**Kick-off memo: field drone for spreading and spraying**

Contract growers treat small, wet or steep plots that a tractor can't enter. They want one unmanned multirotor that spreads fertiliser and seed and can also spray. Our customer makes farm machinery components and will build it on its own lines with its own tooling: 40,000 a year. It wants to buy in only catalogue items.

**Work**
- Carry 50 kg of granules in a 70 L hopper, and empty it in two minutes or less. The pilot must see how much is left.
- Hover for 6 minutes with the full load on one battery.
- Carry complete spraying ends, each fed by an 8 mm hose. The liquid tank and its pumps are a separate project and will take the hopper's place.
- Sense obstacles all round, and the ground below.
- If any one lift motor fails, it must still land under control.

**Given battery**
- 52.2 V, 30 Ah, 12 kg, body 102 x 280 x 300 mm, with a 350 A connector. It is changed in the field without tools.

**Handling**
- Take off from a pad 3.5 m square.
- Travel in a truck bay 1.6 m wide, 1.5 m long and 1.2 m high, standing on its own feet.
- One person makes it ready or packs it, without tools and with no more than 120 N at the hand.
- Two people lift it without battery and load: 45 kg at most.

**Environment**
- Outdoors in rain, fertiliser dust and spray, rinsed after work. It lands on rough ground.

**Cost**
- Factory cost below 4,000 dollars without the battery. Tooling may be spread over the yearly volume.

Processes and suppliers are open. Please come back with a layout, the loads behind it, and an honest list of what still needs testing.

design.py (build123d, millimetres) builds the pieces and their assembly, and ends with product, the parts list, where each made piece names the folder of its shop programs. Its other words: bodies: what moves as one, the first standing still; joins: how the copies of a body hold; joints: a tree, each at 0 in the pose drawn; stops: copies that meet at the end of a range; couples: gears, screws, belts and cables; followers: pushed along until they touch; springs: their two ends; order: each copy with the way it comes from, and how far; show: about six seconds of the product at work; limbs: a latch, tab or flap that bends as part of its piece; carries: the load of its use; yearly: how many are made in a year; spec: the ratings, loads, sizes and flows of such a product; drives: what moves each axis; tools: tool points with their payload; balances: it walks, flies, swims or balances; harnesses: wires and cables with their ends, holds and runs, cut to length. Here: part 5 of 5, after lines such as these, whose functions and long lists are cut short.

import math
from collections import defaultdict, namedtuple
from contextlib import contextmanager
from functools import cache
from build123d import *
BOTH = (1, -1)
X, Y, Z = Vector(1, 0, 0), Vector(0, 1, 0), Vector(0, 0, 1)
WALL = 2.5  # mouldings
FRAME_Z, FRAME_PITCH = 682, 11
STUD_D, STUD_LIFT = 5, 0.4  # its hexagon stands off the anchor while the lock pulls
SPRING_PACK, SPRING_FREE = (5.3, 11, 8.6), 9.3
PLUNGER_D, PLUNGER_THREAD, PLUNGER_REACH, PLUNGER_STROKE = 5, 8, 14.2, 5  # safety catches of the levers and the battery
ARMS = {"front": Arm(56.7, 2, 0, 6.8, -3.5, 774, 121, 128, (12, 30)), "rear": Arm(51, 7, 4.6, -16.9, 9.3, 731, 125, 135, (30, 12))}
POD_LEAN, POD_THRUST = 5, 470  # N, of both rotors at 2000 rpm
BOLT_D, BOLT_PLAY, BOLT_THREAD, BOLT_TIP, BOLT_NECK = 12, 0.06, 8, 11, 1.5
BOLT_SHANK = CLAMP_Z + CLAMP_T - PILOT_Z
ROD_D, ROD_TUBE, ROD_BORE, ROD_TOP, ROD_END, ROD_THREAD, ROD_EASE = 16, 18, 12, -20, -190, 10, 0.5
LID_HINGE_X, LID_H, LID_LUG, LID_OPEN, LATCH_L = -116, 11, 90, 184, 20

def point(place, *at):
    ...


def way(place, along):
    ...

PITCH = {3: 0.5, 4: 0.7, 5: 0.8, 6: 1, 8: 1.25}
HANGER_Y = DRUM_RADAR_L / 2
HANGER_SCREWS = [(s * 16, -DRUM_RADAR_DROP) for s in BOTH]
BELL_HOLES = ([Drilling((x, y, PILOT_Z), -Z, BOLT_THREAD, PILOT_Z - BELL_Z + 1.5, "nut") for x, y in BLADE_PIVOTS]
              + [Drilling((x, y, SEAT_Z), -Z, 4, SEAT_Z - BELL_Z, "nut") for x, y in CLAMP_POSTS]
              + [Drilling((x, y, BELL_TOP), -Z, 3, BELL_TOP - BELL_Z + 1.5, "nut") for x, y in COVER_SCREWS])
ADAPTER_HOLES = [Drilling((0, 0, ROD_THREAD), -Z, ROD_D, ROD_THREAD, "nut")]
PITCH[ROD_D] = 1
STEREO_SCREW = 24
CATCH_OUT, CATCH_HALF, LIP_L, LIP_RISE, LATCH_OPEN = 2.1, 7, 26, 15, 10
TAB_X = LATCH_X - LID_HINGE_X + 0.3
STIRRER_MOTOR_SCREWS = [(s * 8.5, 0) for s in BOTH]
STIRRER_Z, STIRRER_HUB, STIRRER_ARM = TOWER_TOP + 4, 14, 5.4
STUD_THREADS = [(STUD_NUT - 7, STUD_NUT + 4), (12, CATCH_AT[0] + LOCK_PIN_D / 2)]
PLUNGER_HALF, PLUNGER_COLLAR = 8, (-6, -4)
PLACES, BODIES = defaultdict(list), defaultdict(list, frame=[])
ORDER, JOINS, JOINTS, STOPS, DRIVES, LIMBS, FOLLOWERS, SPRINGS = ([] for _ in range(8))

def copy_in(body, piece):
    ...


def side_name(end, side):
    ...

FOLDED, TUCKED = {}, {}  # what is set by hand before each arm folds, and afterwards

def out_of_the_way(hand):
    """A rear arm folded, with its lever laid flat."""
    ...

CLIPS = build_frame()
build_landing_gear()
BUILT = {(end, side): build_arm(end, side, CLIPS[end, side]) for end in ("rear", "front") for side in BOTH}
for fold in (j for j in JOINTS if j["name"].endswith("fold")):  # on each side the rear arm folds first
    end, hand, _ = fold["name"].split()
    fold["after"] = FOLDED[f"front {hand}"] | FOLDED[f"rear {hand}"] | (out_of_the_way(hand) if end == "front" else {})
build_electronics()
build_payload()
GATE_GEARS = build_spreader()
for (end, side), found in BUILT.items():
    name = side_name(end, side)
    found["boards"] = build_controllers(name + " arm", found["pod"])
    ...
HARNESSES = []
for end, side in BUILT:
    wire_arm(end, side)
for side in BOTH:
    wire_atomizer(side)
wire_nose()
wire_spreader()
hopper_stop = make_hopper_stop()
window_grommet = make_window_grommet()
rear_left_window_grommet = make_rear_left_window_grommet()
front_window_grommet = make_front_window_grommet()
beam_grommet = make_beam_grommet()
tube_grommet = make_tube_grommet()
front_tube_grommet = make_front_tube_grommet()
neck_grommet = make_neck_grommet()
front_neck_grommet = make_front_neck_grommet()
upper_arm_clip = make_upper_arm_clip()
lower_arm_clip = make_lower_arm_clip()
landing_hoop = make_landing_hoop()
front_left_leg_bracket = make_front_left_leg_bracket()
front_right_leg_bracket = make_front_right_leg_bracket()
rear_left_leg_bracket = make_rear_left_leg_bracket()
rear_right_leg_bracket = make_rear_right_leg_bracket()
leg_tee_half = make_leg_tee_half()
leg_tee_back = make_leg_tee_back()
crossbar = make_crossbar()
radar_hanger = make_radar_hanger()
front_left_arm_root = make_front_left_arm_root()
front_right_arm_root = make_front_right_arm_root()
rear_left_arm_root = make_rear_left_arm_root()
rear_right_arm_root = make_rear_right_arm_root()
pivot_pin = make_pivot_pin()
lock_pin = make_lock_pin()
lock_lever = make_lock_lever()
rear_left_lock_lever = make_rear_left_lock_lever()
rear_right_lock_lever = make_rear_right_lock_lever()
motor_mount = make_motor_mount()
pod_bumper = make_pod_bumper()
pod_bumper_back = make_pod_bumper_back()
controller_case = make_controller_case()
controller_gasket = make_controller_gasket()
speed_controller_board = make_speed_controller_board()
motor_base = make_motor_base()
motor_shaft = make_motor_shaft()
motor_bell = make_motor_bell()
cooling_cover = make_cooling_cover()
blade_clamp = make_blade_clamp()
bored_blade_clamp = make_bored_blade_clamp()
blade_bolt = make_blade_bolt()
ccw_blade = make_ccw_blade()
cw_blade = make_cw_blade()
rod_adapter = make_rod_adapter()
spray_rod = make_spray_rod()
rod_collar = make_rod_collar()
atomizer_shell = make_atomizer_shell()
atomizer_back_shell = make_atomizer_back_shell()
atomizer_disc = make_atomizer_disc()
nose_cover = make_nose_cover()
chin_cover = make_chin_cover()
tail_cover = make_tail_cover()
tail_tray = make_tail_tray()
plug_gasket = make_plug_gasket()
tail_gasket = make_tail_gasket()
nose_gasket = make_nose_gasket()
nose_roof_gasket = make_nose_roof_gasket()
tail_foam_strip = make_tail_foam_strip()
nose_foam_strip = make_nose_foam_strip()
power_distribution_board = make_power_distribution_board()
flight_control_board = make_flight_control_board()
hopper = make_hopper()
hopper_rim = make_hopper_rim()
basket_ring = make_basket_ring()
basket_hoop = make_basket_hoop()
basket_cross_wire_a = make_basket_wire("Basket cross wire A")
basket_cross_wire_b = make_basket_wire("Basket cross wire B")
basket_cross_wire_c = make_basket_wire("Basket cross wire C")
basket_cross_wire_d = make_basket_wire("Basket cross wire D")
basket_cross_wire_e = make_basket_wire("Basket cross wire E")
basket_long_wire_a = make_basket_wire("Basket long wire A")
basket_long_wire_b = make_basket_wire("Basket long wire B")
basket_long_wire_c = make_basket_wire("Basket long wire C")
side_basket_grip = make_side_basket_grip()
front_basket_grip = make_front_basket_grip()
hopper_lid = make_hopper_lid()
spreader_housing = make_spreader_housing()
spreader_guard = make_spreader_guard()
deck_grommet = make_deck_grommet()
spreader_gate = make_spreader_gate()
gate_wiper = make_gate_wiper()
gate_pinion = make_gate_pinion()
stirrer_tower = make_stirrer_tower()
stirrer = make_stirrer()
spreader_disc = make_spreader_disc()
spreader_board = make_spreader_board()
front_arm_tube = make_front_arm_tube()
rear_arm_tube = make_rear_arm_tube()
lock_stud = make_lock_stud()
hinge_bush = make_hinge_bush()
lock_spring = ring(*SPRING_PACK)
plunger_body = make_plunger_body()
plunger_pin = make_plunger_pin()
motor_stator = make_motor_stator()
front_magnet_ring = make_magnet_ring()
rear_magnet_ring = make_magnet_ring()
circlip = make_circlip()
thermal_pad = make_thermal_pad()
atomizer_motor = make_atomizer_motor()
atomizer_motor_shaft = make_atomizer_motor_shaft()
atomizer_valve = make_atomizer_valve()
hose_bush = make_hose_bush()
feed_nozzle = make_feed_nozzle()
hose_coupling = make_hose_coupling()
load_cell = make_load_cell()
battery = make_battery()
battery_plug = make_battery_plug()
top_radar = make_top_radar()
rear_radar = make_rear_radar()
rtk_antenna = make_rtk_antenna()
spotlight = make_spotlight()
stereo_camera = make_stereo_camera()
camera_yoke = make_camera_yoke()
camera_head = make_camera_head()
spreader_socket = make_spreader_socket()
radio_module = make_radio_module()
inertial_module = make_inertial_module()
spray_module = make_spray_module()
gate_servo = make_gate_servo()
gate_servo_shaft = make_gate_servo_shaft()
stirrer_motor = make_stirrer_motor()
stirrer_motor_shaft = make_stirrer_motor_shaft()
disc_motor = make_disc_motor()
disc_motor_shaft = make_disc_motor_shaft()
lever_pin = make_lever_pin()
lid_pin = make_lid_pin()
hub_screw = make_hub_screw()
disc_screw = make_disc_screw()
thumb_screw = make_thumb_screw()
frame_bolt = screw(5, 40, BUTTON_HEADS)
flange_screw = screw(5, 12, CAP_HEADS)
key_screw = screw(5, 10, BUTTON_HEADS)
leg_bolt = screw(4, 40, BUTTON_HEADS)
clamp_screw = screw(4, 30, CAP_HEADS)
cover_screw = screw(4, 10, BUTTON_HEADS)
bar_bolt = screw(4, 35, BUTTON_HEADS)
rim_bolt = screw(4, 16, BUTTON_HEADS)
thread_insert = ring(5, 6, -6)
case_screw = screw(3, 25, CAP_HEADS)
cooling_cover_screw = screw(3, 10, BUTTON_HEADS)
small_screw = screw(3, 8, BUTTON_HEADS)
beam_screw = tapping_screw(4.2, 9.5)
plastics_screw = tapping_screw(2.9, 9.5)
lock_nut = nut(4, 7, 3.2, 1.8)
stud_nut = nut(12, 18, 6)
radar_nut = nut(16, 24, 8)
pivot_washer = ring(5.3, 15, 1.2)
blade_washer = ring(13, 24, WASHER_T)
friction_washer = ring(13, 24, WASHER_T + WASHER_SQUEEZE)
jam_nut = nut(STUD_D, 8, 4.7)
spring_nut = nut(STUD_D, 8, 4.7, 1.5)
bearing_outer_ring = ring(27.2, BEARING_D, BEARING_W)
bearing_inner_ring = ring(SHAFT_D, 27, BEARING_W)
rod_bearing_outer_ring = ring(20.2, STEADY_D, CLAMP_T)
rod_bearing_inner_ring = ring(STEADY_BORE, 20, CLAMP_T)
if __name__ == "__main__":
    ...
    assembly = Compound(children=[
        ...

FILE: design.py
        *[place * hopper_stop for place in PLACES["Hopper stop"]],  # Hopper stop
        *[place * window_grommet for place in PLACES["Window grommet"]],  # Window grommet
        *[place * rear_left_window_grommet for place in PLACES["Rear left window grommet"]],  # Rear left window grommet
        *[place * front_window_grommet for place in PLACES["Front window grommet"]],  # Front window grommet
        *[place * beam_grommet for place in PLACES["Beam grommet"]],  # Beam grommet
        *[place * tube_grommet for place in PLACES["Tube grommet"]],  # Tube grommet
        *[place * front_tube_grommet for place in PLACES["Front tube grommet"]],  # Front tube grommet
        *[place * neck_grommet for place in PLACES["Neck grommet"]],  # Neck grommet
        *[place * front_neck_grommet for place in PLACES["Front neck grommet"]],  # Front neck grommet
        *[place * upper_arm_clip for place in PLACES["Upper arm clip"]],  # Upper arm clip
        *[place * lower_arm_clip for place in PLACES["Lower arm clip"]],  # Lower arm clip
        *[place * landing_hoop for place in PLACES["Landing hoop"]],  # Landing hoop
        *[place * front_left_leg_bracket for place in PLACES["Front left leg bracket"]],  # Front left leg bracket
        *[place * front_right_leg_bracket for place in PLACES["Front right leg bracket"]],  # Front right leg bracket
        *[place * rear_left_leg_bracket for place in PLACES["Rear left leg bracket"]],  # Rear left leg bracket
        *[place * rear_right_leg_bracket for place in PLACES["Rear right leg bracket"]],  # Rear right leg bracket
        *[place * leg_tee_half for place in PLACES["Leg tee half"]],  # Leg tee half
        *[place * leg_tee_back for place in PLACES["Leg tee back"]],  # Leg tee back
        *[place * crossbar for place in PLACES["Crossbar"]],  # Crossbar
        *[place * radar_hanger for place in PLACES["Radar hanger"]],  # Radar hanger
        *[place * front_left_arm_root for place in PLACES["Front left arm root"]],  # Front left arm root
        *[place * front_right_arm_root for place in PLACES["Front right arm root"]],  # Front right arm root
        *[place * rear_left_arm_root for place in PLACES["Rear left arm root"]],  # Rear left arm root
        *[place * rear_right_arm_root for place in PLACES["Rear right arm root"]],  # Rear right arm root
        *[place * pivot_pin for place in PLACES["Pivot pin"]],  # Pivot pin
        *[place * lock_pin for place in PLACES["Lock pin"]],  # Lock pin
        *[place * lock_lever for place in PLACES["Lock lever"]],  # Lock lever
        *[place * rear_left_lock_lever for place in PLACES["Rear left lock lever"]],  # Rear left lock lever
        *[place * rear_right_lock_lever for place in PLACES["Rear right lock lever"]],  # Rear right lock lever
        *[place * motor_mount for place in PLACES["Motor mount"]],  # Motor mount
        *[place * pod_bumper for place in PLACES["Pod bumper"]],  # Pod bumper
        *[place * pod_bumper_back for place in PLACES["Pod bumper back"]],  # Pod bumper back
        *[place * controller_case for place in PLACES["Controller case"]],  # Controller case
        *[place * controller_gasket for place in PLACES["Controller gasket"]],  # Controller gasket
        *[place * speed_controller_board for place in PLACES["Speed controller board"]],  # Speed controller board
        *[place * motor_base for place in PLACES["Motor base"]],  # Motor base
        *[place * motor_shaft for place in PLACES["Motor shaft"]],  # Motor shaft
        *[place * motor_bell for place in PLACES["Motor bell"]],  # Motor bell
        *[place * cooling_cover for place in PLACES["Cooling cover"]],  # Cooling cover
        *[place * blade_clamp for place in PLACES["Blade clamp"]],  # Blade clamp
        *[place * bored_blade_clamp for place in PLACES["Bored blade clamp"]],  # Bored blade clamp
        *[place * blade_bolt for place in PLACES["Blade bolt"]],  # Blade bolt
        *[place * ccw_blade for place in PLACES["CCW blade"]],  # CCW blade
        *[place * cw_blade for place in PLACES["CW blade"]],  # CW blade
        *[place * rod_adapter for place in PLACES["Rod adapter"]],  # Rod adapter
        *[place * spray_rod for place in PLACES["Spray rod"]],  # Spray rod
        *[place * rod_collar for place in PLACES["Rod collar"]],  # Rod collar
        *[place * atomizer_shell for place in PLACES["Atomizer shell"]],  # Atomizer shell
        *[place * atomizer_back_shell for place in PLACES["Atomizer back shell"]],  # Atomizer back shell
        *[place * atomizer_disc for place in PLACES["Atomizer disc"]],  # Atomizer disc
        *[place * nose_cover for place in PLACES["Nose cover"]],  # Nose cover
        *[place * chin_cover for place in PLACES["Chin cover"]],  # Chin cover
        *[place * tail_cover for place in PLACES["Tail cover"]],  # Tail cover
        *[place * tail_tray for place in PLACES["Tail tray"]],  # Tail tray
        *[place * plug_gasket for place in PLACES["Plug gasket"]],  # Plug gasket
        *[place * tail_gasket for place in PLACES["Tail gasket"]],  # Tail gasket
        *[place * nose_gasket for place in PLACES["Nose gasket"]],  # Nose gasket
        *[place * nose_roof_gasket for place in PLACES["Nose roof gasket"]],  # Nose roof gasket
        *[place * tail_foam_strip for place in PLACES["Tail foam strip"]],  # Tail foam strip
        *[place * nose_foam_strip for place in PLACES["Nose foam strip"]],  # Nose foam strip
        *[place * power_distribution_board for place in PLACES["Power distribution board"]],  # Power distribution board
        *[place * flight_control_board for place in PLACES["Flight control board"]],  # Flight control board
        *[place * hopper for place in PLACES["Hopper"]],  # Hopper
        *[place * hopper_rim for place in PLACES["Hopper rim"]],  # Hopper rim
        *[place * basket_ring for place in PLACES["Basket ring"]],  # Basket ring
        *[place * basket_hoop for place in PLACES["Basket hoop"]],  # Basket hoop
        *[place * basket_cross_wire_a for place in PLACES["Basket cross wire A"]],  # Basket cross wire A
        *[place * basket_cross_wire_b for place in PLACES["Basket cross wire B"]],  # Basket cross wire B
        *[place * basket_cross_wire_c for place in PLACES["Basket cross wire C"]],  # Basket cross wire C
        *[place * basket_cross_wire_d for place in PLACES["Basket cross wire D"]],  # Basket cross wire D
        *[place * basket_cross_wire_e for place in PLACES["Basket cross wire E"]],  # Basket cross wire E
        *[place * basket_long_wire_a for place in PLACES["Basket long wire A"]],  # Basket long wire A
        *[place * basket_long_wire_b for place in PLACES["Basket long wire B"]],  # Basket long wire B
        *[place * basket_long_wire_c for place in PLACES["Basket long wire C"]],  # Basket long wire C
        *[place * side_basket_grip for place in PLACES["Side basket grip"]],  # Side basket grip
        *[place * front_basket_grip for place in PLACES["Front basket grip"]],  # Front basket grip
        *[place * hopper_lid for place in PLACES["Hopper lid"]],  # Hopper lid
        *[place * spreader_housing for place in PLACES["Spreader housing"]],  # Spreader housing
        *[place * spreader_guard for place in PLACES["Spreader guard"]],  # Spreader guard
        *[place * deck_grommet for place in PLACES["Deck grommet"]],  # Deck grommet
        *[place * spreader_gate for place in PLACES["Spreader gate"]],  # Spreader gate
        *[place * gate_wiper for place in PLACES["Gate wiper"]],  # Gate wiper
        *[place * gate_pinion for place in PLACES["Gate pinion"]],  # Gate pinion
        *[place * stirrer_tower for place in PLACES["Stirrer tower"]],  # Stirrer tower
        *[place * stirrer for place in PLACES["Stirrer"]],  # Stirrer
        *[place * spreader_disc for place in PLACES["Spreader disc"]],  # Spreader disc
        *[place * spreader_board for place in PLACES["Spreader board"]],  # Spreader board
        *[place * front_arm_tube for place in PLACES["Front arm tube"]],  # Front arm tube
        *[place * rear_arm_tube for place in PLACES["Rear arm tube"]],  # Rear arm tube
        *[place * lock_stud for place in PLACES["Lock stud"]],  # Lock stud
        *[place * hinge_bush for place in PLACES["Hinge bush"]],  # Hinge bush
        *[place * lock_spring for place in PLACES["Lock spring"]],  # Lock spring
        *[place * plunger_body for place in PLACES["Plunger body"]],  # Plunger body
        *[place * plunger_pin for place in PLACES["Plunger pin"]],  # Plunger pin
        *[place * motor_stator for place in PLACES["Motor stator"]],  # Motor stator
        *[place * front_magnet_ring for place in PLACES["Front magnet ring"]],  # Front magnet ring
        *[place * rear_magnet_ring for place in PLACES["Rear magnet ring"]],  # Rear magnet ring
        *[place * circlip for place in PLACES["Circlip"]],  # Circlip
        *[place * thermal_pad for place in PLACES["Thermal pad"]],  # Thermal pad
        *[place * atomizer_motor for place in PLACES["Atomizer motor"]],  # Atomizer motor
        *[place * atomizer_motor_shaft for place in PLACES["Atomizer motor shaft"]],  # Atomizer motor shaft
        *[place * atomizer_valve for place in PLACES["Atomizer valve"]],  # Atomizer valve
        *[place * hose_bush for place in PLACES["Hose bush"]],  # Hose bush
        *[place * feed_nozzle for place in PLACES["Feed nozzle"]],  # Feed nozzle
        *[place * hose_coupling for place in PLACES["Hose coupling"]],  # Hose coupling
        *[place * load_cell for place in PLACES["Load cell"]],  # Load cell
        *[place * battery for place in PLACES["Battery"]],  # Battery
        *[place * battery_plug for place in PLACES["Battery plug"]],  # Battery plug
        *[place * top_radar for place in PLACES["Top radar"]],  # Top radar
        *[place * rear_radar for place in PLACES["Rear radar"]],  # Rear radar
        *[place * rtk_antenna for place in PLACES["RTK antenna"]],  # RTK antenna
        *[place * spotlight for place in PLACES["Spotlight"]],  # Spotlight
        *[place * stereo_camera for place in PLACES["Stereo camera"]],  # Stereo camera
        *[place * camera_yoke for place in PLACES["Camera yoke"]],  # Camera yoke
        *[place * camera_head for place in PLACES["Camera head"]],  # Camera head
        *[place * spreader_socket for place in PLACES["Spreader socket"]],  # Spreader socket
        *[place * radio_module for place in PLACES["Radio module"]],  # Radio module
        *[place * inertial_module for place in PLACES["Inertial module"]],  # Inertial module
        *[place * spray_module for place in PLACES["Spray module"]],  # Spray module
        *[place * gate_servo for place in PLACES["Gate servo"]],  # Gate servo
        *[place * gate_servo_shaft for place in PLACES["Gate servo shaft"]],  # Gate servo shaft
        *[place * stirrer_motor for place in PLACES["Stirrer motor"]],  # Stirrer motor
        *[place * stirrer_motor_shaft for place in PLACES["Stirrer motor shaft"]],  # Stirrer motor shaft
        *[place * disc_motor for place in PLACES["Disc motor"]],  # Disc motor
        *[place * disc_motor_shaft for place in PLACES["Disc motor shaft"]],  # Disc motor shaft
        *[place * lever_pin for place in PLACES["Lever pin"]],  # Lever pin
        *[place * lid_pin for place in PLACES["Lid pin"]],  # Lid pin
        *[place * hub_screw for place in PLACES["Hub screw"]],  # Hub screw
        *[place * disc_screw for place in PLACES["Disc screw"]],  # Disc screw
        *[place * thumb_screw for place in PLACES["Thumb screw"]],  # Thumb screw
        *[place * frame_bolt for place in PLACES["Frame bolt"]],  # Frame bolt
        *[place * flange_screw for place in PLACES["Flange screw, thread lock"]],  # Flange screw, thread lock
        *[place * key_screw for place in PLACES["Key screw, thread lock"]],  # Key screw, thread lock
        *[place * leg_bolt for place in PLACES["Leg bolt"]],  # Leg bolt
        *[place * clamp_screw for place in PLACES["Clamp screw, thread lock"]],  # Clamp screw, thread lock
        *[place * cover_screw for place in PLACES["Cover screw"]],  # Cover screw
        *[place * bar_bolt for place in PLACES["Bar bolt"]],  # Bar bolt
        *[place * rim_bolt for place in PLACES["Rim bolt"]],  # Rim bolt
        *[place * thread_insert for place in PLACES["Thread insert"]],  # Thread insert
        *[place * case_screw for place in PLACES["Case screw"]],  # Case screw
        *[place * cooling_cover_screw for place in PLACES["Cooling cover screw"]],  # Cooling cover screw
        *[place * small_screw for place in PLACES["Small screw"]],  # Small screw
        *[place * beam_screw for place in PLACES["Beam screw"]],  # Beam screw
        *[place * plastics_screw for place in PLACES["Plastics screw"]],  # Plastics screw
        *[place * lock_nut for place in PLACES["Lock nut"]],  # Lock nut
        *[place * stud_nut for place in PLACES["Stud nut"]],  # Stud nut
        *[place * radar_nut for place in PLACES["Radar nut"]],  # Radar nut
        *[place * pivot_washer for place in PLACES["Pivot washer"]],  # Pivot washer
        *[place * blade_washer for place in PLACES["Blade washer"]],  # Blade washer
        *[place * friction_washer for place in PLACES["Friction washer"]],  # Friction washer
        *[place * jam_nut for place in PLACES["Jam nut"]],  # Jam nut
        *[place * spring_nut for place in PLACES["Spring nut"]],  # Spring nut
        *[place * bearing_outer_ring for place in PLACES["Bearing outer ring"]],  # Bearing outer ring
        *[place * bearing_inner_ring for place in PLACES["Bearing inner ring"]],  # Bearing inner ring
        *[place * rod_bearing_outer_ring for place in PLACES["Rod bearing outer ring"]],  # Rod bearing outer ring
        *[place * rod_bearing_inner_ring for place in PLACES["Rod bearing inner ring"]],  # Rod bearing inner ring
    ])


def thread(d, start, end, pitch=None, male=False):
    return {"male": male, "d": d, "pitch": pitch or PITCH[d], "from": list(start), "to": list(end)}


def tapped(holes):
    return [thread(h.d, h.at, Vector(h.at) + h.along * h.depth) for h in holes if h.kind in ("tap", "nut")]


def working(turns):
    """Rotors and spreader after so many turns."""
    return {**{rotor[0]: 360 * turns for found in BUILT.values() for rotor in found["rotors"]}, "spreader disc": 360 * turns, "stirrer": 60 * turns}


SHOW_TURNS = 2
CATCHES = [name + " lever catch" for name in FOLDED]
STOWED = {name: value + 360 * SHOW_TURNS * name.endswith("rotor") for ready in FOLDED.values() for name, value in ready.items()}

product = {
    "name": "Agricultural spraying and spreading drone",
    "yearly": 40000,
    "pieces": {
        "Side beam": {"folder": "side_beam", "material": "aluminium 6063-T6", "finish": "black anodised"},
        "Front frame": {"folder": "front_frame", "material": "aluminium A380", "finish": "black paint"},
        "Rear frame": {"folder": "rear_frame", "material": "aluminium A380", "finish": "black paint"},
        "Battery guide": {"folder": "battery_guide", "material": "PA6-GF30", "finish": "black plastic"},
        "Hopper stop": {"folder": "hopper_stop", "material": "PA6-GF30", "finish": "black plastic"},
        "Window grommet": {"folder": "window_grommet", "material": "rubber EPDM", "finish": "black rubber"},
        "Rear left window grommet": {"folder": "rear_left_window_grommet", "material": "rubber EPDM", "finish": "black rubber"},
        "Front window grommet": {"folder": "front_window_grommet", "material": "rubber EPDM", "finish": "black rubber"},
        "Beam grommet": {"folder": "beam_grommet", "material": "rubber EPDM", "finish": "black rubber"},
        "Tube grommet": {"folder": "tube_grommet", "material": "rubber EPDM", "finish": "black rubber"},
        "Front tube grommet": {"folder": "front_tube_grommet", "material": "rubber EPDM", "finish": "black rubber"},
        "Neck grommet": {"folder": "neck_grommet", "material": "rubber EPDM", "finish": "black rubber"},
        "Front neck grommet": {"folder": "front_neck_grommet", "material": "rubber EPDM", "finish": "black rubber"},
        "Upper arm clip": {"folder": "upper_arm_clip", "material": "PA6-GF30", "finish": "black plastic"},
        "Lower arm clip": {"folder": "lower_arm_clip", "material": "PA6-GF30", "finish": "black plastic"},
        "Landing hoop": {"folder": "landing_hoop", "material": "aluminium 6061-T6", "finish": "black paint"},
        "Front left leg bracket": {"folder": "front_left_leg_bracket", "material": "aluminium A380", "finish": "black paint"},
        "Front right leg bracket": {"folder": "front_right_leg_bracket", "material": "aluminium A380", "finish": "black paint"},
        "Rear left leg bracket": {"folder": "rear_left_leg_bracket", "material": "aluminium A380", "finish": "black paint"},
        "Rear right leg bracket": {"folder": "rear_right_leg_bracket", "material": "aluminium A380", "finish": "black paint"},
        "Leg tee half": {"folder": "leg_tee_half", "material": "PA6-GF30", "finish": "black plastic"},
        "Leg tee back": {"folder": "leg_tee_back", "material": "PA6-GF30", "finish": "black plastic"},
        "Crossbar": {"folder": "crossbar", "material": "aluminium 6061-T6", "finish": "black anodised"},
        "Radar hanger": {"folder": "radar_hanger", "material": "PA6-GF30", "finish": "black plastic"},
        "Front left arm root": {"folder": "front_left_arm_root", "material": "aluminium A380", "finish": "black paint"},
        "Front right arm root": {"folder": "front_right_arm_root", "material": "aluminium A380", "finish": "black paint"},
        "Rear left arm root": {"folder": "rear_left_arm_root", "material": "aluminium A380", "finish": "black paint"},
        "Rear right arm root": {"folder": "rear_right_arm_root", "material": "aluminium A380", "finish": "black paint"},
        "Pivot pin": {"folder": "pivot_pin", "material": "bolt steel 23MnB4", "finish": "zinc steel"},
        "Lock pin": {"folder": "lock_pin", "material": "bolt steel 23MnB4", "finish": "zinc steel"},
        "Lock lever": {"folder": "lock_lever", "material": "aluminium A380", "finish": "black paint"},
        "Rear left lock lever": {"folder": "rear_left_lock_lever", "material": "aluminium A380", "finish": "black paint"},
        "Rear right lock lever": {"folder": "rear_right_lock_lever", "material": "aluminium A380", "finish": "black paint"},
        "Motor mount": {"folder": "motor_mount", "material": "aluminium A380", "finish": "#303236 paint"},
        "Pod bumper": {"folder": "pod_bumper", "material": "PP", "finish": "#35373a plastic"},
        "Pod bumper back": {"folder": "pod_bumper_back", "material": "PP", "finish": "#35373a plastic"},
        "Controller case": {"folder": "controller_case", "material": "aluminium A380", "finish": "#3c4046 paint"},
        "Controller gasket": {"folder": "controller_gasket", "material": "rubber EPDM", "finish": "black rubber"},
        "Speed controller board": {"folder": "speed_controller_board", "material": "FR4", "finish": "green"},
        "Motor base": {"folder": "motor_base", "material": "aluminium A380", "finish": "aluminium"},
        "Motor shaft": {"folder": "motor_shaft", "material": "alloy steel 42CrMo4", "finish": "steel"},
        "Motor bell": {"folder": "motor_bell", "material": "aluminium A380", "finish": "#d8dbdd paint", "threads": tapped(BELL_HOLES)},
        "Cooling cover": {"folder": "cooling_cover", "material": "PA6-GF30", "finish": "#dfe2e4 plastic"},
        "Blade clamp": {"folder": "blade_clamp", "material": "aluminium A380", "finish": "#d8dbdd paint"},
        "Bored blade clamp": {"folder": "bored_blade_clamp", "material": "aluminium A380", "finish": "#d8dbdd paint"},
        "Blade bolt": {"folder": "blade_bolt", "material": "bolt steel 23MnB4", "finish": "zinc steel", "threads": [thread(BOLT_THREAD, (0, 0, -BOLT_SHANK - BOLT_NECK), (0, 0, -BOLT_SHANK - BOLT_TIP), male=True)]},
        "CCW blade": {"folder": "ccw_blade", "material": "PA6-GF30", "finish": "#f0f1f4 plastic"},
        "CW blade": {"folder": "cw_blade", "material": "PA6-GF30", "finish": "#f0f1f4 plastic"},
        "Rod adapter": {"folder": "rod_adapter", "material": "aluminium A380", "finish": "aluminium", "threads": tapped(ADAPTER_HOLES)},
        "Spray rod": {"folder": "spray_rod", "material": "stainless steel 304", "finish": "stainless steel", "threads": [thread(ROD_D, (0, 0, ROD_TOP), (0, 0, ROD_TOP - ROD_THREAD), male=True)]},
        "Rod collar": {"folder": "rod_collar", "material": "aluminium 6061-T6", "finish": "aluminium"},
        "Atomizer shell": {"folder": "atomizer_shell", "material": "PA6-GF30", "finish": "black plastic"},
        "Atomizer back shell": {"folder": "atomizer_back_shell", "material": "PA6-GF30", "finish": "black plastic"},
        "Atomizer disc": {"folder": "atomizer_disc", "material": "PA6-GF30", "finish": "black plastic"},
        "Nose cover": {"folder": "nose_cover", "material": "ASA", "finish": "#9a9fa3 plastic"},
        "Chin cover": {"folder": "chin_cover", "material": "ASA", "finish": "#6f7377 plastic"},
        "Tail cover": {"folder": "tail_cover", "material": "ASA", "finish": "#9a9fa3 plastic"},
        "Tail tray": {"folder": "tail_tray", "material": "ASA", "finish": "#9a9fa3 plastic"},
        "Plug gasket": {"folder": "plug_gasket", "material": "rubber EPDM", "finish": "black rubber"},
        "Tail gasket": {"folder": "tail_gasket", "material": "rubber EPDM", "finish": "black rubber"},
        "Nose gasket": {"folder": "nose_gasket", "material": "rubber EPDM", "finish": "black rubber"},
        "Nose roof gasket": {"folder": "nose_roof_gasket", "material": "rubber EPDM", "finish": "black rubber"},
        "Tail foam strip": {"folder": "tail_foam_strip", "material": "foam", "finish": "black rubber"},
        "Nose foam strip": {"folder": "nose_foam_strip", "material": "foam", "finish": "black rubber"},
        "Power distribution board": {"folder": "power_distribution_board", "material": "FR4", "finish": "green"},
        "Flight control board": {"folder": "flight_control_board", "material": "FR4", "finish": "green"},
        "Hopper": {"folder": "hopper", "material": "HDPE", "finish": "#dcdedb plastic"},
        "Hopper rim": {"folder": "hopper_rim", "material": "PP", "finish": "#c3c8cb plastic"},
        "Basket ring": {"folder": "basket_ring", "material": "stainless steel 304", "finish": "stainless steel"},
        "Basket hoop": {"folder": "basket_hoop", "material": "stainless steel 304", "finish": "stainless steel"},
        "Basket cross wire A": {"folder": "basket_cross_wire_a", "material": "stainless steel 304", "finish": "stainless steel"},
        "Basket cross wire B": {"folder": "basket_cross_wire_b", "material": "stainless steel 304", "finish": "stainless steel"},
        "Basket cross wire C": {"folder": "basket_cross_wire_c", "material": "stainless steel 304", "finish": "stainless steel"},
        "Basket cross wire D": {"folder": "basket_cross_wire_d", "material": "stainless steel 304", "finish": "stainless steel"},
        "Basket cross wire E": {"folder": "basket_cross_wire_e", "material": "stainless steel 304", "finish": "stainless steel"},
        "Basket long wire A": {"folder": "basket_long_wire_a", "material": "stainless steel 304", "finish": "stainless steel"},
        "Basket long wire B": {"folder": "basket_long_wire_b", "material": "stainless steel 304", "finish": "stainless steel"},
        "Basket long wire C": {"folder": "basket_long_wire_c", "material": "stainless steel 304", "finish": "stainless steel"},
        "Side basket grip": {"folder": "side_basket_grip", "material": "PP", "finish": "black plastic"},
        "Front basket grip": {"folder": "front_basket_grip", "material": "PP", "finish": "black plastic"},
        "Hopper lid": {"folder": "hopper_lid", "material": "PP", "finish": "#94938f plastic"},
        "Spreader housing": {"folder": "spreader_housing", "material": "PA6-GF30", "finish": "black plastic"},
        "Spreader guard": {"folder": "spreader_guard", "material": "PA6-GF30", "finish": "#2b2d30 plastic"},
        "Deck grommet": {"folder": "deck_grommet", "material": "rubber EPDM", "finish": "black rubber"},
        "Spreader gate": {"folder": "spreader_gate", "material": "acetal (POM)", "finish": "black plastic"},
        "Gate wiper": {"folder": "gate_wiper", "material": "rubber EPDM", "finish": "black rubber"},
        "Gate pinion": {"folder": "gate_pinion", "material": "PA6", "finish": "white plastic"},
        "Stirrer tower": {"folder": "stirrer_tower", "material": "PA6-GF30", "finish": "black plastic"},
        "Stirrer": {"folder": "stirrer", "material": "PA6-GF30", "finish": "black plastic"},
        "Spreader disc": {"folder": "spreader_disc", "material": "PA6-GF30", "finish": "black plastic"},
        "Spreader board": {"folder": "spreader_board", "material": "FR4", "finish": "green"},
        "Front arm tube": {"folder": "front_arm_tube", "material": "carbon fibre", "finish": "#1d1e20 plastic"},
        "Rear arm tube": {"folder": "rear_arm_tube", "material": "carbon fibre", "finish": "#1d1e20 plastic"},
        "Lock stud": {"bought": "hexagon adjusting stud M5, stainless A4-80", "finish": "stainless steel", "grams": 11, "threads": [thread(STUD_D, (a, 0, 0), (b, 0, 0), male=True) for a, b in STUD_THREADS]},
        "Hinge bush": {"bought": "flanged wrapped plain bush 12 x 14 x 12, PTFE-lined stainless steel", "finish": "stainless steel", "grams": 4},
        "Lock spring": {"bought": f"pack of six conical spring washers DIN 6796 M5 in series, {SPRING_FREE} free, stainless", "finish": "stainless steel", "grams": 4},
        "Plunger body": {"bought": "index plunger M8 with 5 mm pin, return spring and knob, stainless", "finish": "stainless steel", "grams": 5, "threads": [thread(PLUNGER_THREAD, (0, 0, 0), (0, 0, -PLUNGER_HALF), male=True)]},
        "Plunger pin": {"bought": "index plunger M8 with 5 mm pin, return spring and knob, stainless", "finish": "blackened steel", "grams": 6},
        "Motor stator": {"bought": "frameless outrunner motor 100 x 33, 48 rpm/V, 52 V 4000 W, sensorless", "finish": "copper", "grams": 830},
        "Front magnet ring": {"bought": "frameless outrunner motor 100 x 33, 48 rpm/V, 52 V 4000 W, sensorless", "finish": "#4b4f55 paint", "grams": 360},
        "Rear magnet ring": {"bought": "frameless outrunner motor 100 x 33, 48 rpm/V, 52 V 4000 W, sensorless", "finish": "#d8dbdd paint", "grams": 360},
        "Circlip": {"bought": "retaining clip DIN 471 20 x 1.2, zinc flake coated", "finish": "zinc steel", "grams": 2, "material": "spring steel"},
        "Thermal pad": {"bought": "soft self-adhesive thermal pad 11 x 40 x 1.5", "finish": "grey rubber", "grams": 1.5, "material": "silicone"},
        "Atomizer motor": {"bought": "sealed brushless motor 36 x 44, 52 V 120 W", "finish": "#4b4f55 paint", "grams": 120},
        "Atomizer motor shaft": {"bought": "sealed brushless motor 36 x 44, 52 V 120 W", "finish": "stainless steel", "grams": 15, "threads": [thread(3, (0, 0, -13.7), (0, 0, -4))]},
        "Atomizer valve": {"bought": "anti-drip valve, 8 mm hose in, 14 mm hose out", "finish": "black plastic", "grams": 28},
        "Hose bush": {"bought": "rubber bush 8 x 10", "finish": "black rubber", "grams": 1, "material": "rubber EPDM"},
        "Feed nozzle": {"bought": "hose nozzle 6 mm, with a ferrule for 14 mm hose", "finish": "white plastic", "grams": 1},
        "Hose coupling": {"bought": "quick coupling for 8 mm hose, with foot", "finish": "black plastic", "grams": 16},
        "Load cell": {"bought": "load cell 50 kg, full bridge", "finish": "aluminium", "grams": 20},
        "Battery": {"bought": "lithium battery 52.2 V 30 Ah, with protection board, thermistor, fuse and power button", "finish": "#3a3c3d plastic", "grams": 12000},
        "Battery plug": {"bought": "blade connector 60 V 350 A with two signal contacts", "finish": "black plastic", "grams": 110},
        "Top radar": {"bought": "omnidirectional radar 12 V 12 W", "finish": "#9a9fa3 plastic", "grams": 520, "threads": [thread(16, (0, 0, 0), (0, 0, -13), 1.5, True)]},
        "Rear radar": {"bought": "rear and downward radar 12 V 4 W", "finish": "#9a9fa3 plastic", "grams": 380, "threads": [thread(4, (x, 0, s * HANGER_Y), (x, 0, s * (HANGER_Y - 9))) for x, _ in HANGER_SCREWS for s in BOTH]},
        "RTK antenna": {"bought": "helical GNSS antenna with coaxial lead", "finish": "#9a9fa3 plastic", "grams": 30, "threads": [thread(12, (0, 0, 0), (0, 0, -10), 1, True)]},
        "Spotlight": {"bought": "twin LED spotlight 12 V 5 W", "finish": "black plastic", "grams": 30, "threads": [thread(12, (0, 0, 0), (0, 0, -10), 1, True)]},

        "Stereo camera": {"bought": "stereo vision module 12 V 2 W", "finish": "black plastic", "grams": 45, "threads": [thread(3, (s * STEREO_SCREW, 0, -WALL), (s * STEREO_SCREW, 0, -11)) for s in BOTH]},
        "Camera yoke": {"bought": "FPV camera with tilt servo and potentiometer, 12 V 3 W", "finish": "black plastic", "grams": 45, "threads": [thread(12, (0, 0, 0), (0, 0, -10), 1, True)]},
        "Camera head": {"bought": "FPV camera with tilt servo and potentiometer, 12 V 3 W", "finish": "black plastic", "grams": 40},
        "Spreader socket": {"bought": "M12 power panel socket, 4 poles, 63 V 12 A, with leads", "finish": "black plastic", "grams": 12, "threads": [thread(12, (0, 0, 0), (0, 0, -10), 1, True)]},
        "Radio module": {"bought": "sealed radio link and RTK receiver 12 V 6 W", "finish": "#4b4f55 plastic", "grams": 110},
        "Inertial module": {"bought": "twin inertial sensor on gel dampers in a sealed case, 5 V", "finish": "#4b4f55 plastic", "grams": 45},
        "Spray module": {"bought": "sealed two-channel brushless driver 52 V 6 A", "finish": "#4b4f55 plastic", "grams": 120},
        "Gate servo": {"bought": "low-profile servo 12 V 0.5 N m, 270 degrees, with potentiometer", "finish": "black plastic", "grams": 50},
        "Gate servo shaft": {"bought": "low-profile servo 12 V 0.5 N m, 270 degrees, with potentiometer", "finish": "steel", "grams": 6},
        "Stirrer motor": {"bought": "sealed stainless planetary gear motor 25 mm 12 V 6 W 60 rpm, with shaft seal, suppressed", "finish": "stainless steel", "grams": 85, "threads": [thread(3, (x, y, 0), (x, y, -7)) for x, y in STIRRER_MOTOR_SCREWS]},
        "Stirrer motor shaft": {"bought": "sealed stainless planetary gear motor 25 mm 12 V 6 W 60 rpm, with shaft seal, suppressed", "finish": "stainless steel", "grams": 9, "threads": [thread(3, (0, 0, STIRRER_HUB - 0.3), (0, 0, STIRRER_HUB - 10))]},
        "Disc motor": {"bought": "sealed flat brushless gear motor 66 x 28, 4:1, 52 V 260 W 1300 rpm, with driver", "finish": "#4b4f55 paint", "grams": 330},
        "Disc motor shaft": {"bought": "sealed flat brushless gear motor 66 x 28, 4:1, 52 V 260 W 1300 rpm, with driver", "finish": "stainless steel", "grams": 27, "threads": [thread(4, (0, 0, 0.3), (0, 0, 12))]},
        "Lever pin": {"bought": "centre-grooved pin 5 x 28, stainless", "finish": "stainless steel", "grams": 4, "material": "stainless steel 303"},
        "Lid pin": {"bought": "half-length grooved pin 4 x 10, stainless", "finish": "stainless steel", "grams": 1, "material": "stainless steel 303"},
        "Hub screw": {"bought": "flange head screw DIN 967 M3x8, stainless, with locking patch", "finish": "stainless steel", "grams": 1, "threads": [thread(3, (0, 0, 0), (0, 0, -8), male=True)]},
        "Disc screw": {"bought": "flange button screw M4x10, left-hand, stainless", "finish": "stainless steel", "grams": 2, "threads": [thread(4, (0, 0, 0), (0, 0, -10), male=True)]},
        "Thumb screw": {"bought": "knurled thumb screw M5x12", "finish": "brass", "grams": 10, "threads": [thread(5, (0, 0, 0), (0, 0, -12), male=True)]},
        "Frame bolt": {"bought": "ISO7380 M5x40", "finish": "stainless steel"},  # like all machine screws in tapped holes it comes with a locking patch
        "Flange screw, thread lock": {"bought": "ISO4762 M5x12", "finish": "stainless steel"},
        "Key screw, thread lock": {"bought": "ISO7380 M5x10", "finish": "stainless steel"},
        "Leg bolt": {"bought": "ISO7380 M4x40", "finish": "stainless steel"},
        "Clamp screw, thread lock": {"bought": "ISO4762 M4x30", "finish": "stainless steel"},
        "Cover screw": {"bought": "ISO7380 M4x10", "finish": "stainless steel"},
        "Bar bolt": {"bought": "ISO7380 M4x35", "finish": "stainless steel"},
        "Rim bolt": {"bought": "ISO7380 M4x16", "finish": "stainless steel"},
        "Thread insert": {"bought": "INSERT M5x6"},
        "Case screw": {"bought": "ISO4762 M3x25", "finish": "stainless steel"},
        "Cooling cover screw": {"bought": "ISO7380 M3x10", "finish": "stainless steel"},
        "Small screw": {"bought": "ISO7380 M3x8", "finish": "stainless steel"},
        "Beam screw": {"bought": "TAPPING 4.2x9.5", "finish": "stainless steel"},  # with a blunt tip, as it ends beside the cables
        "Plastics screw": {"bought": "TAPPING 2.9x9.5", "finish": "stainless steel"},
        "Lock nut": {"bought": "ISO10511 M4", "finish": "stainless steel"},
        "Stud nut": {"bought": "ISO4035 M12x1", "finish": "stainless steel"},
        "Radar nut": {"bought": "ISO4035 M16x1.5", "finish": "stainless steel"},
        "Pivot washer": {"bought": "large washer 5.3 x 15 x 1.2, DIN 9021, stainless", "finish": "stainless steel", "grams": 1.5},
        "Blade washer": {"bought": "NYLON M12"},
        "Friction washer": {"bought": "rubber washer 13 x 24 x 2.8, 70 Shore A, faced with PTFE", "finish": "black rubber", "grams": 1, "material": "rubber EPDM"},
        "Jam nut": {"bought": "ISO4032 M5", "finish": "stainless steel"},
        "Spring nut": {"bought": "ISO7040 M5", "finish": "stainless steel"},
        "Bearing outer ring": {"bought": "BEARING 6004"},  # 6004-2RS, sealed on both sides
        "Bearing inner ring": {"bought": "BEARING 6004"},
        "Rod bearing outer ring": {"bought": "BEARING 6803"},  # 6803-2RS, sealed on both sides
        "Rod bearing inner ring": {"bought": "BEARING 6803"},
    },
    "bodies": dict(BODIES),
    "joins": JOINS,
    "joints": JOINTS,
    "stops": STOPS,
    "couples": [GATE_GEARS],
    "followers": FOLLOWERS,
    "springs": SPRINGS,
    "limbs": [*LIMBS, {"name": "lid latch", "of": "Hopper lid-1", "box": [[TAB_X - 1, -17, -LATCH_L - 1], [TAB_X + 3 + LIP_L, 17, -0.5]], "at": list(point(PLACES["Hopper lid"][0], TAB_X + 1, 0, -0.5)), "axis": [0, -1, 0], "range": [0, LATCH_OPEN]}],
    "drives": DRIVES,
    "tools": [{"on": "Hopper-1", "at": [20, 0, 577], "payload_kg": 50}],
    "balances": True,
    "harnesses": HARNESSES,
    "order": ORDER,
    "carries": [{"on": ["Hopper-1"], "newtons": 500}],
    "spec": {"grams": 51000, "volts": 52.2, "watts": 12600, "run_hours": 0.1, "use": "outdoor, wet",  # mass without payload; power and time in hover with it
             "loads": [{"on": copy_in(side_name(end, 1) + " arm", "Motor mount"), "newtons": POD_THRUST, "way": list(way(BUILT[end, 1]["pod"], Z)), "at": list(BUILT[end, 1]["pod"].position)} for end in ARMS]},
    "show": [
        {"move": {"lid": LID_OPEN, "lid latch": LATCH_OPEN}, "seconds": 1},
        {"move": {"lid latch": 0, **working(1), "gate servo": -240, "camera tilt": FRAME_PITCH - 90}, "seconds": 1},
        {"move": working(SHOW_TURNS), "seconds": 2, "steady": True},
        {"move": {"gate servo": 0, "camera tilt": 0, **dict.fromkeys(CATCHES, PLUNGER_STROKE)}, "seconds": 1},
        {"move": STOWED, "seconds": 1},
        {"move": {f"rear {side} fold": ARMS["rear"].fold for side in ("left", "right")}, "seconds": 1},
        {"move": out_of_the_way("left") | out_of_the_way("right"), "seconds": 0.3},
        {"move": {f"front {side} fold": ARMS["front"].fold for side in ("left", "right")}, "seconds": 1},
        {"move": {f"front {side} lever": 0 for side in ("left", "right")}, "seconds": 0.2},
        {"move": {name: value + 360 * SHOW_TURNS for name, value in TUCKED.items()} | dict.fromkeys(CATCHES, 0), "seconds": 0.5},
    ],
}
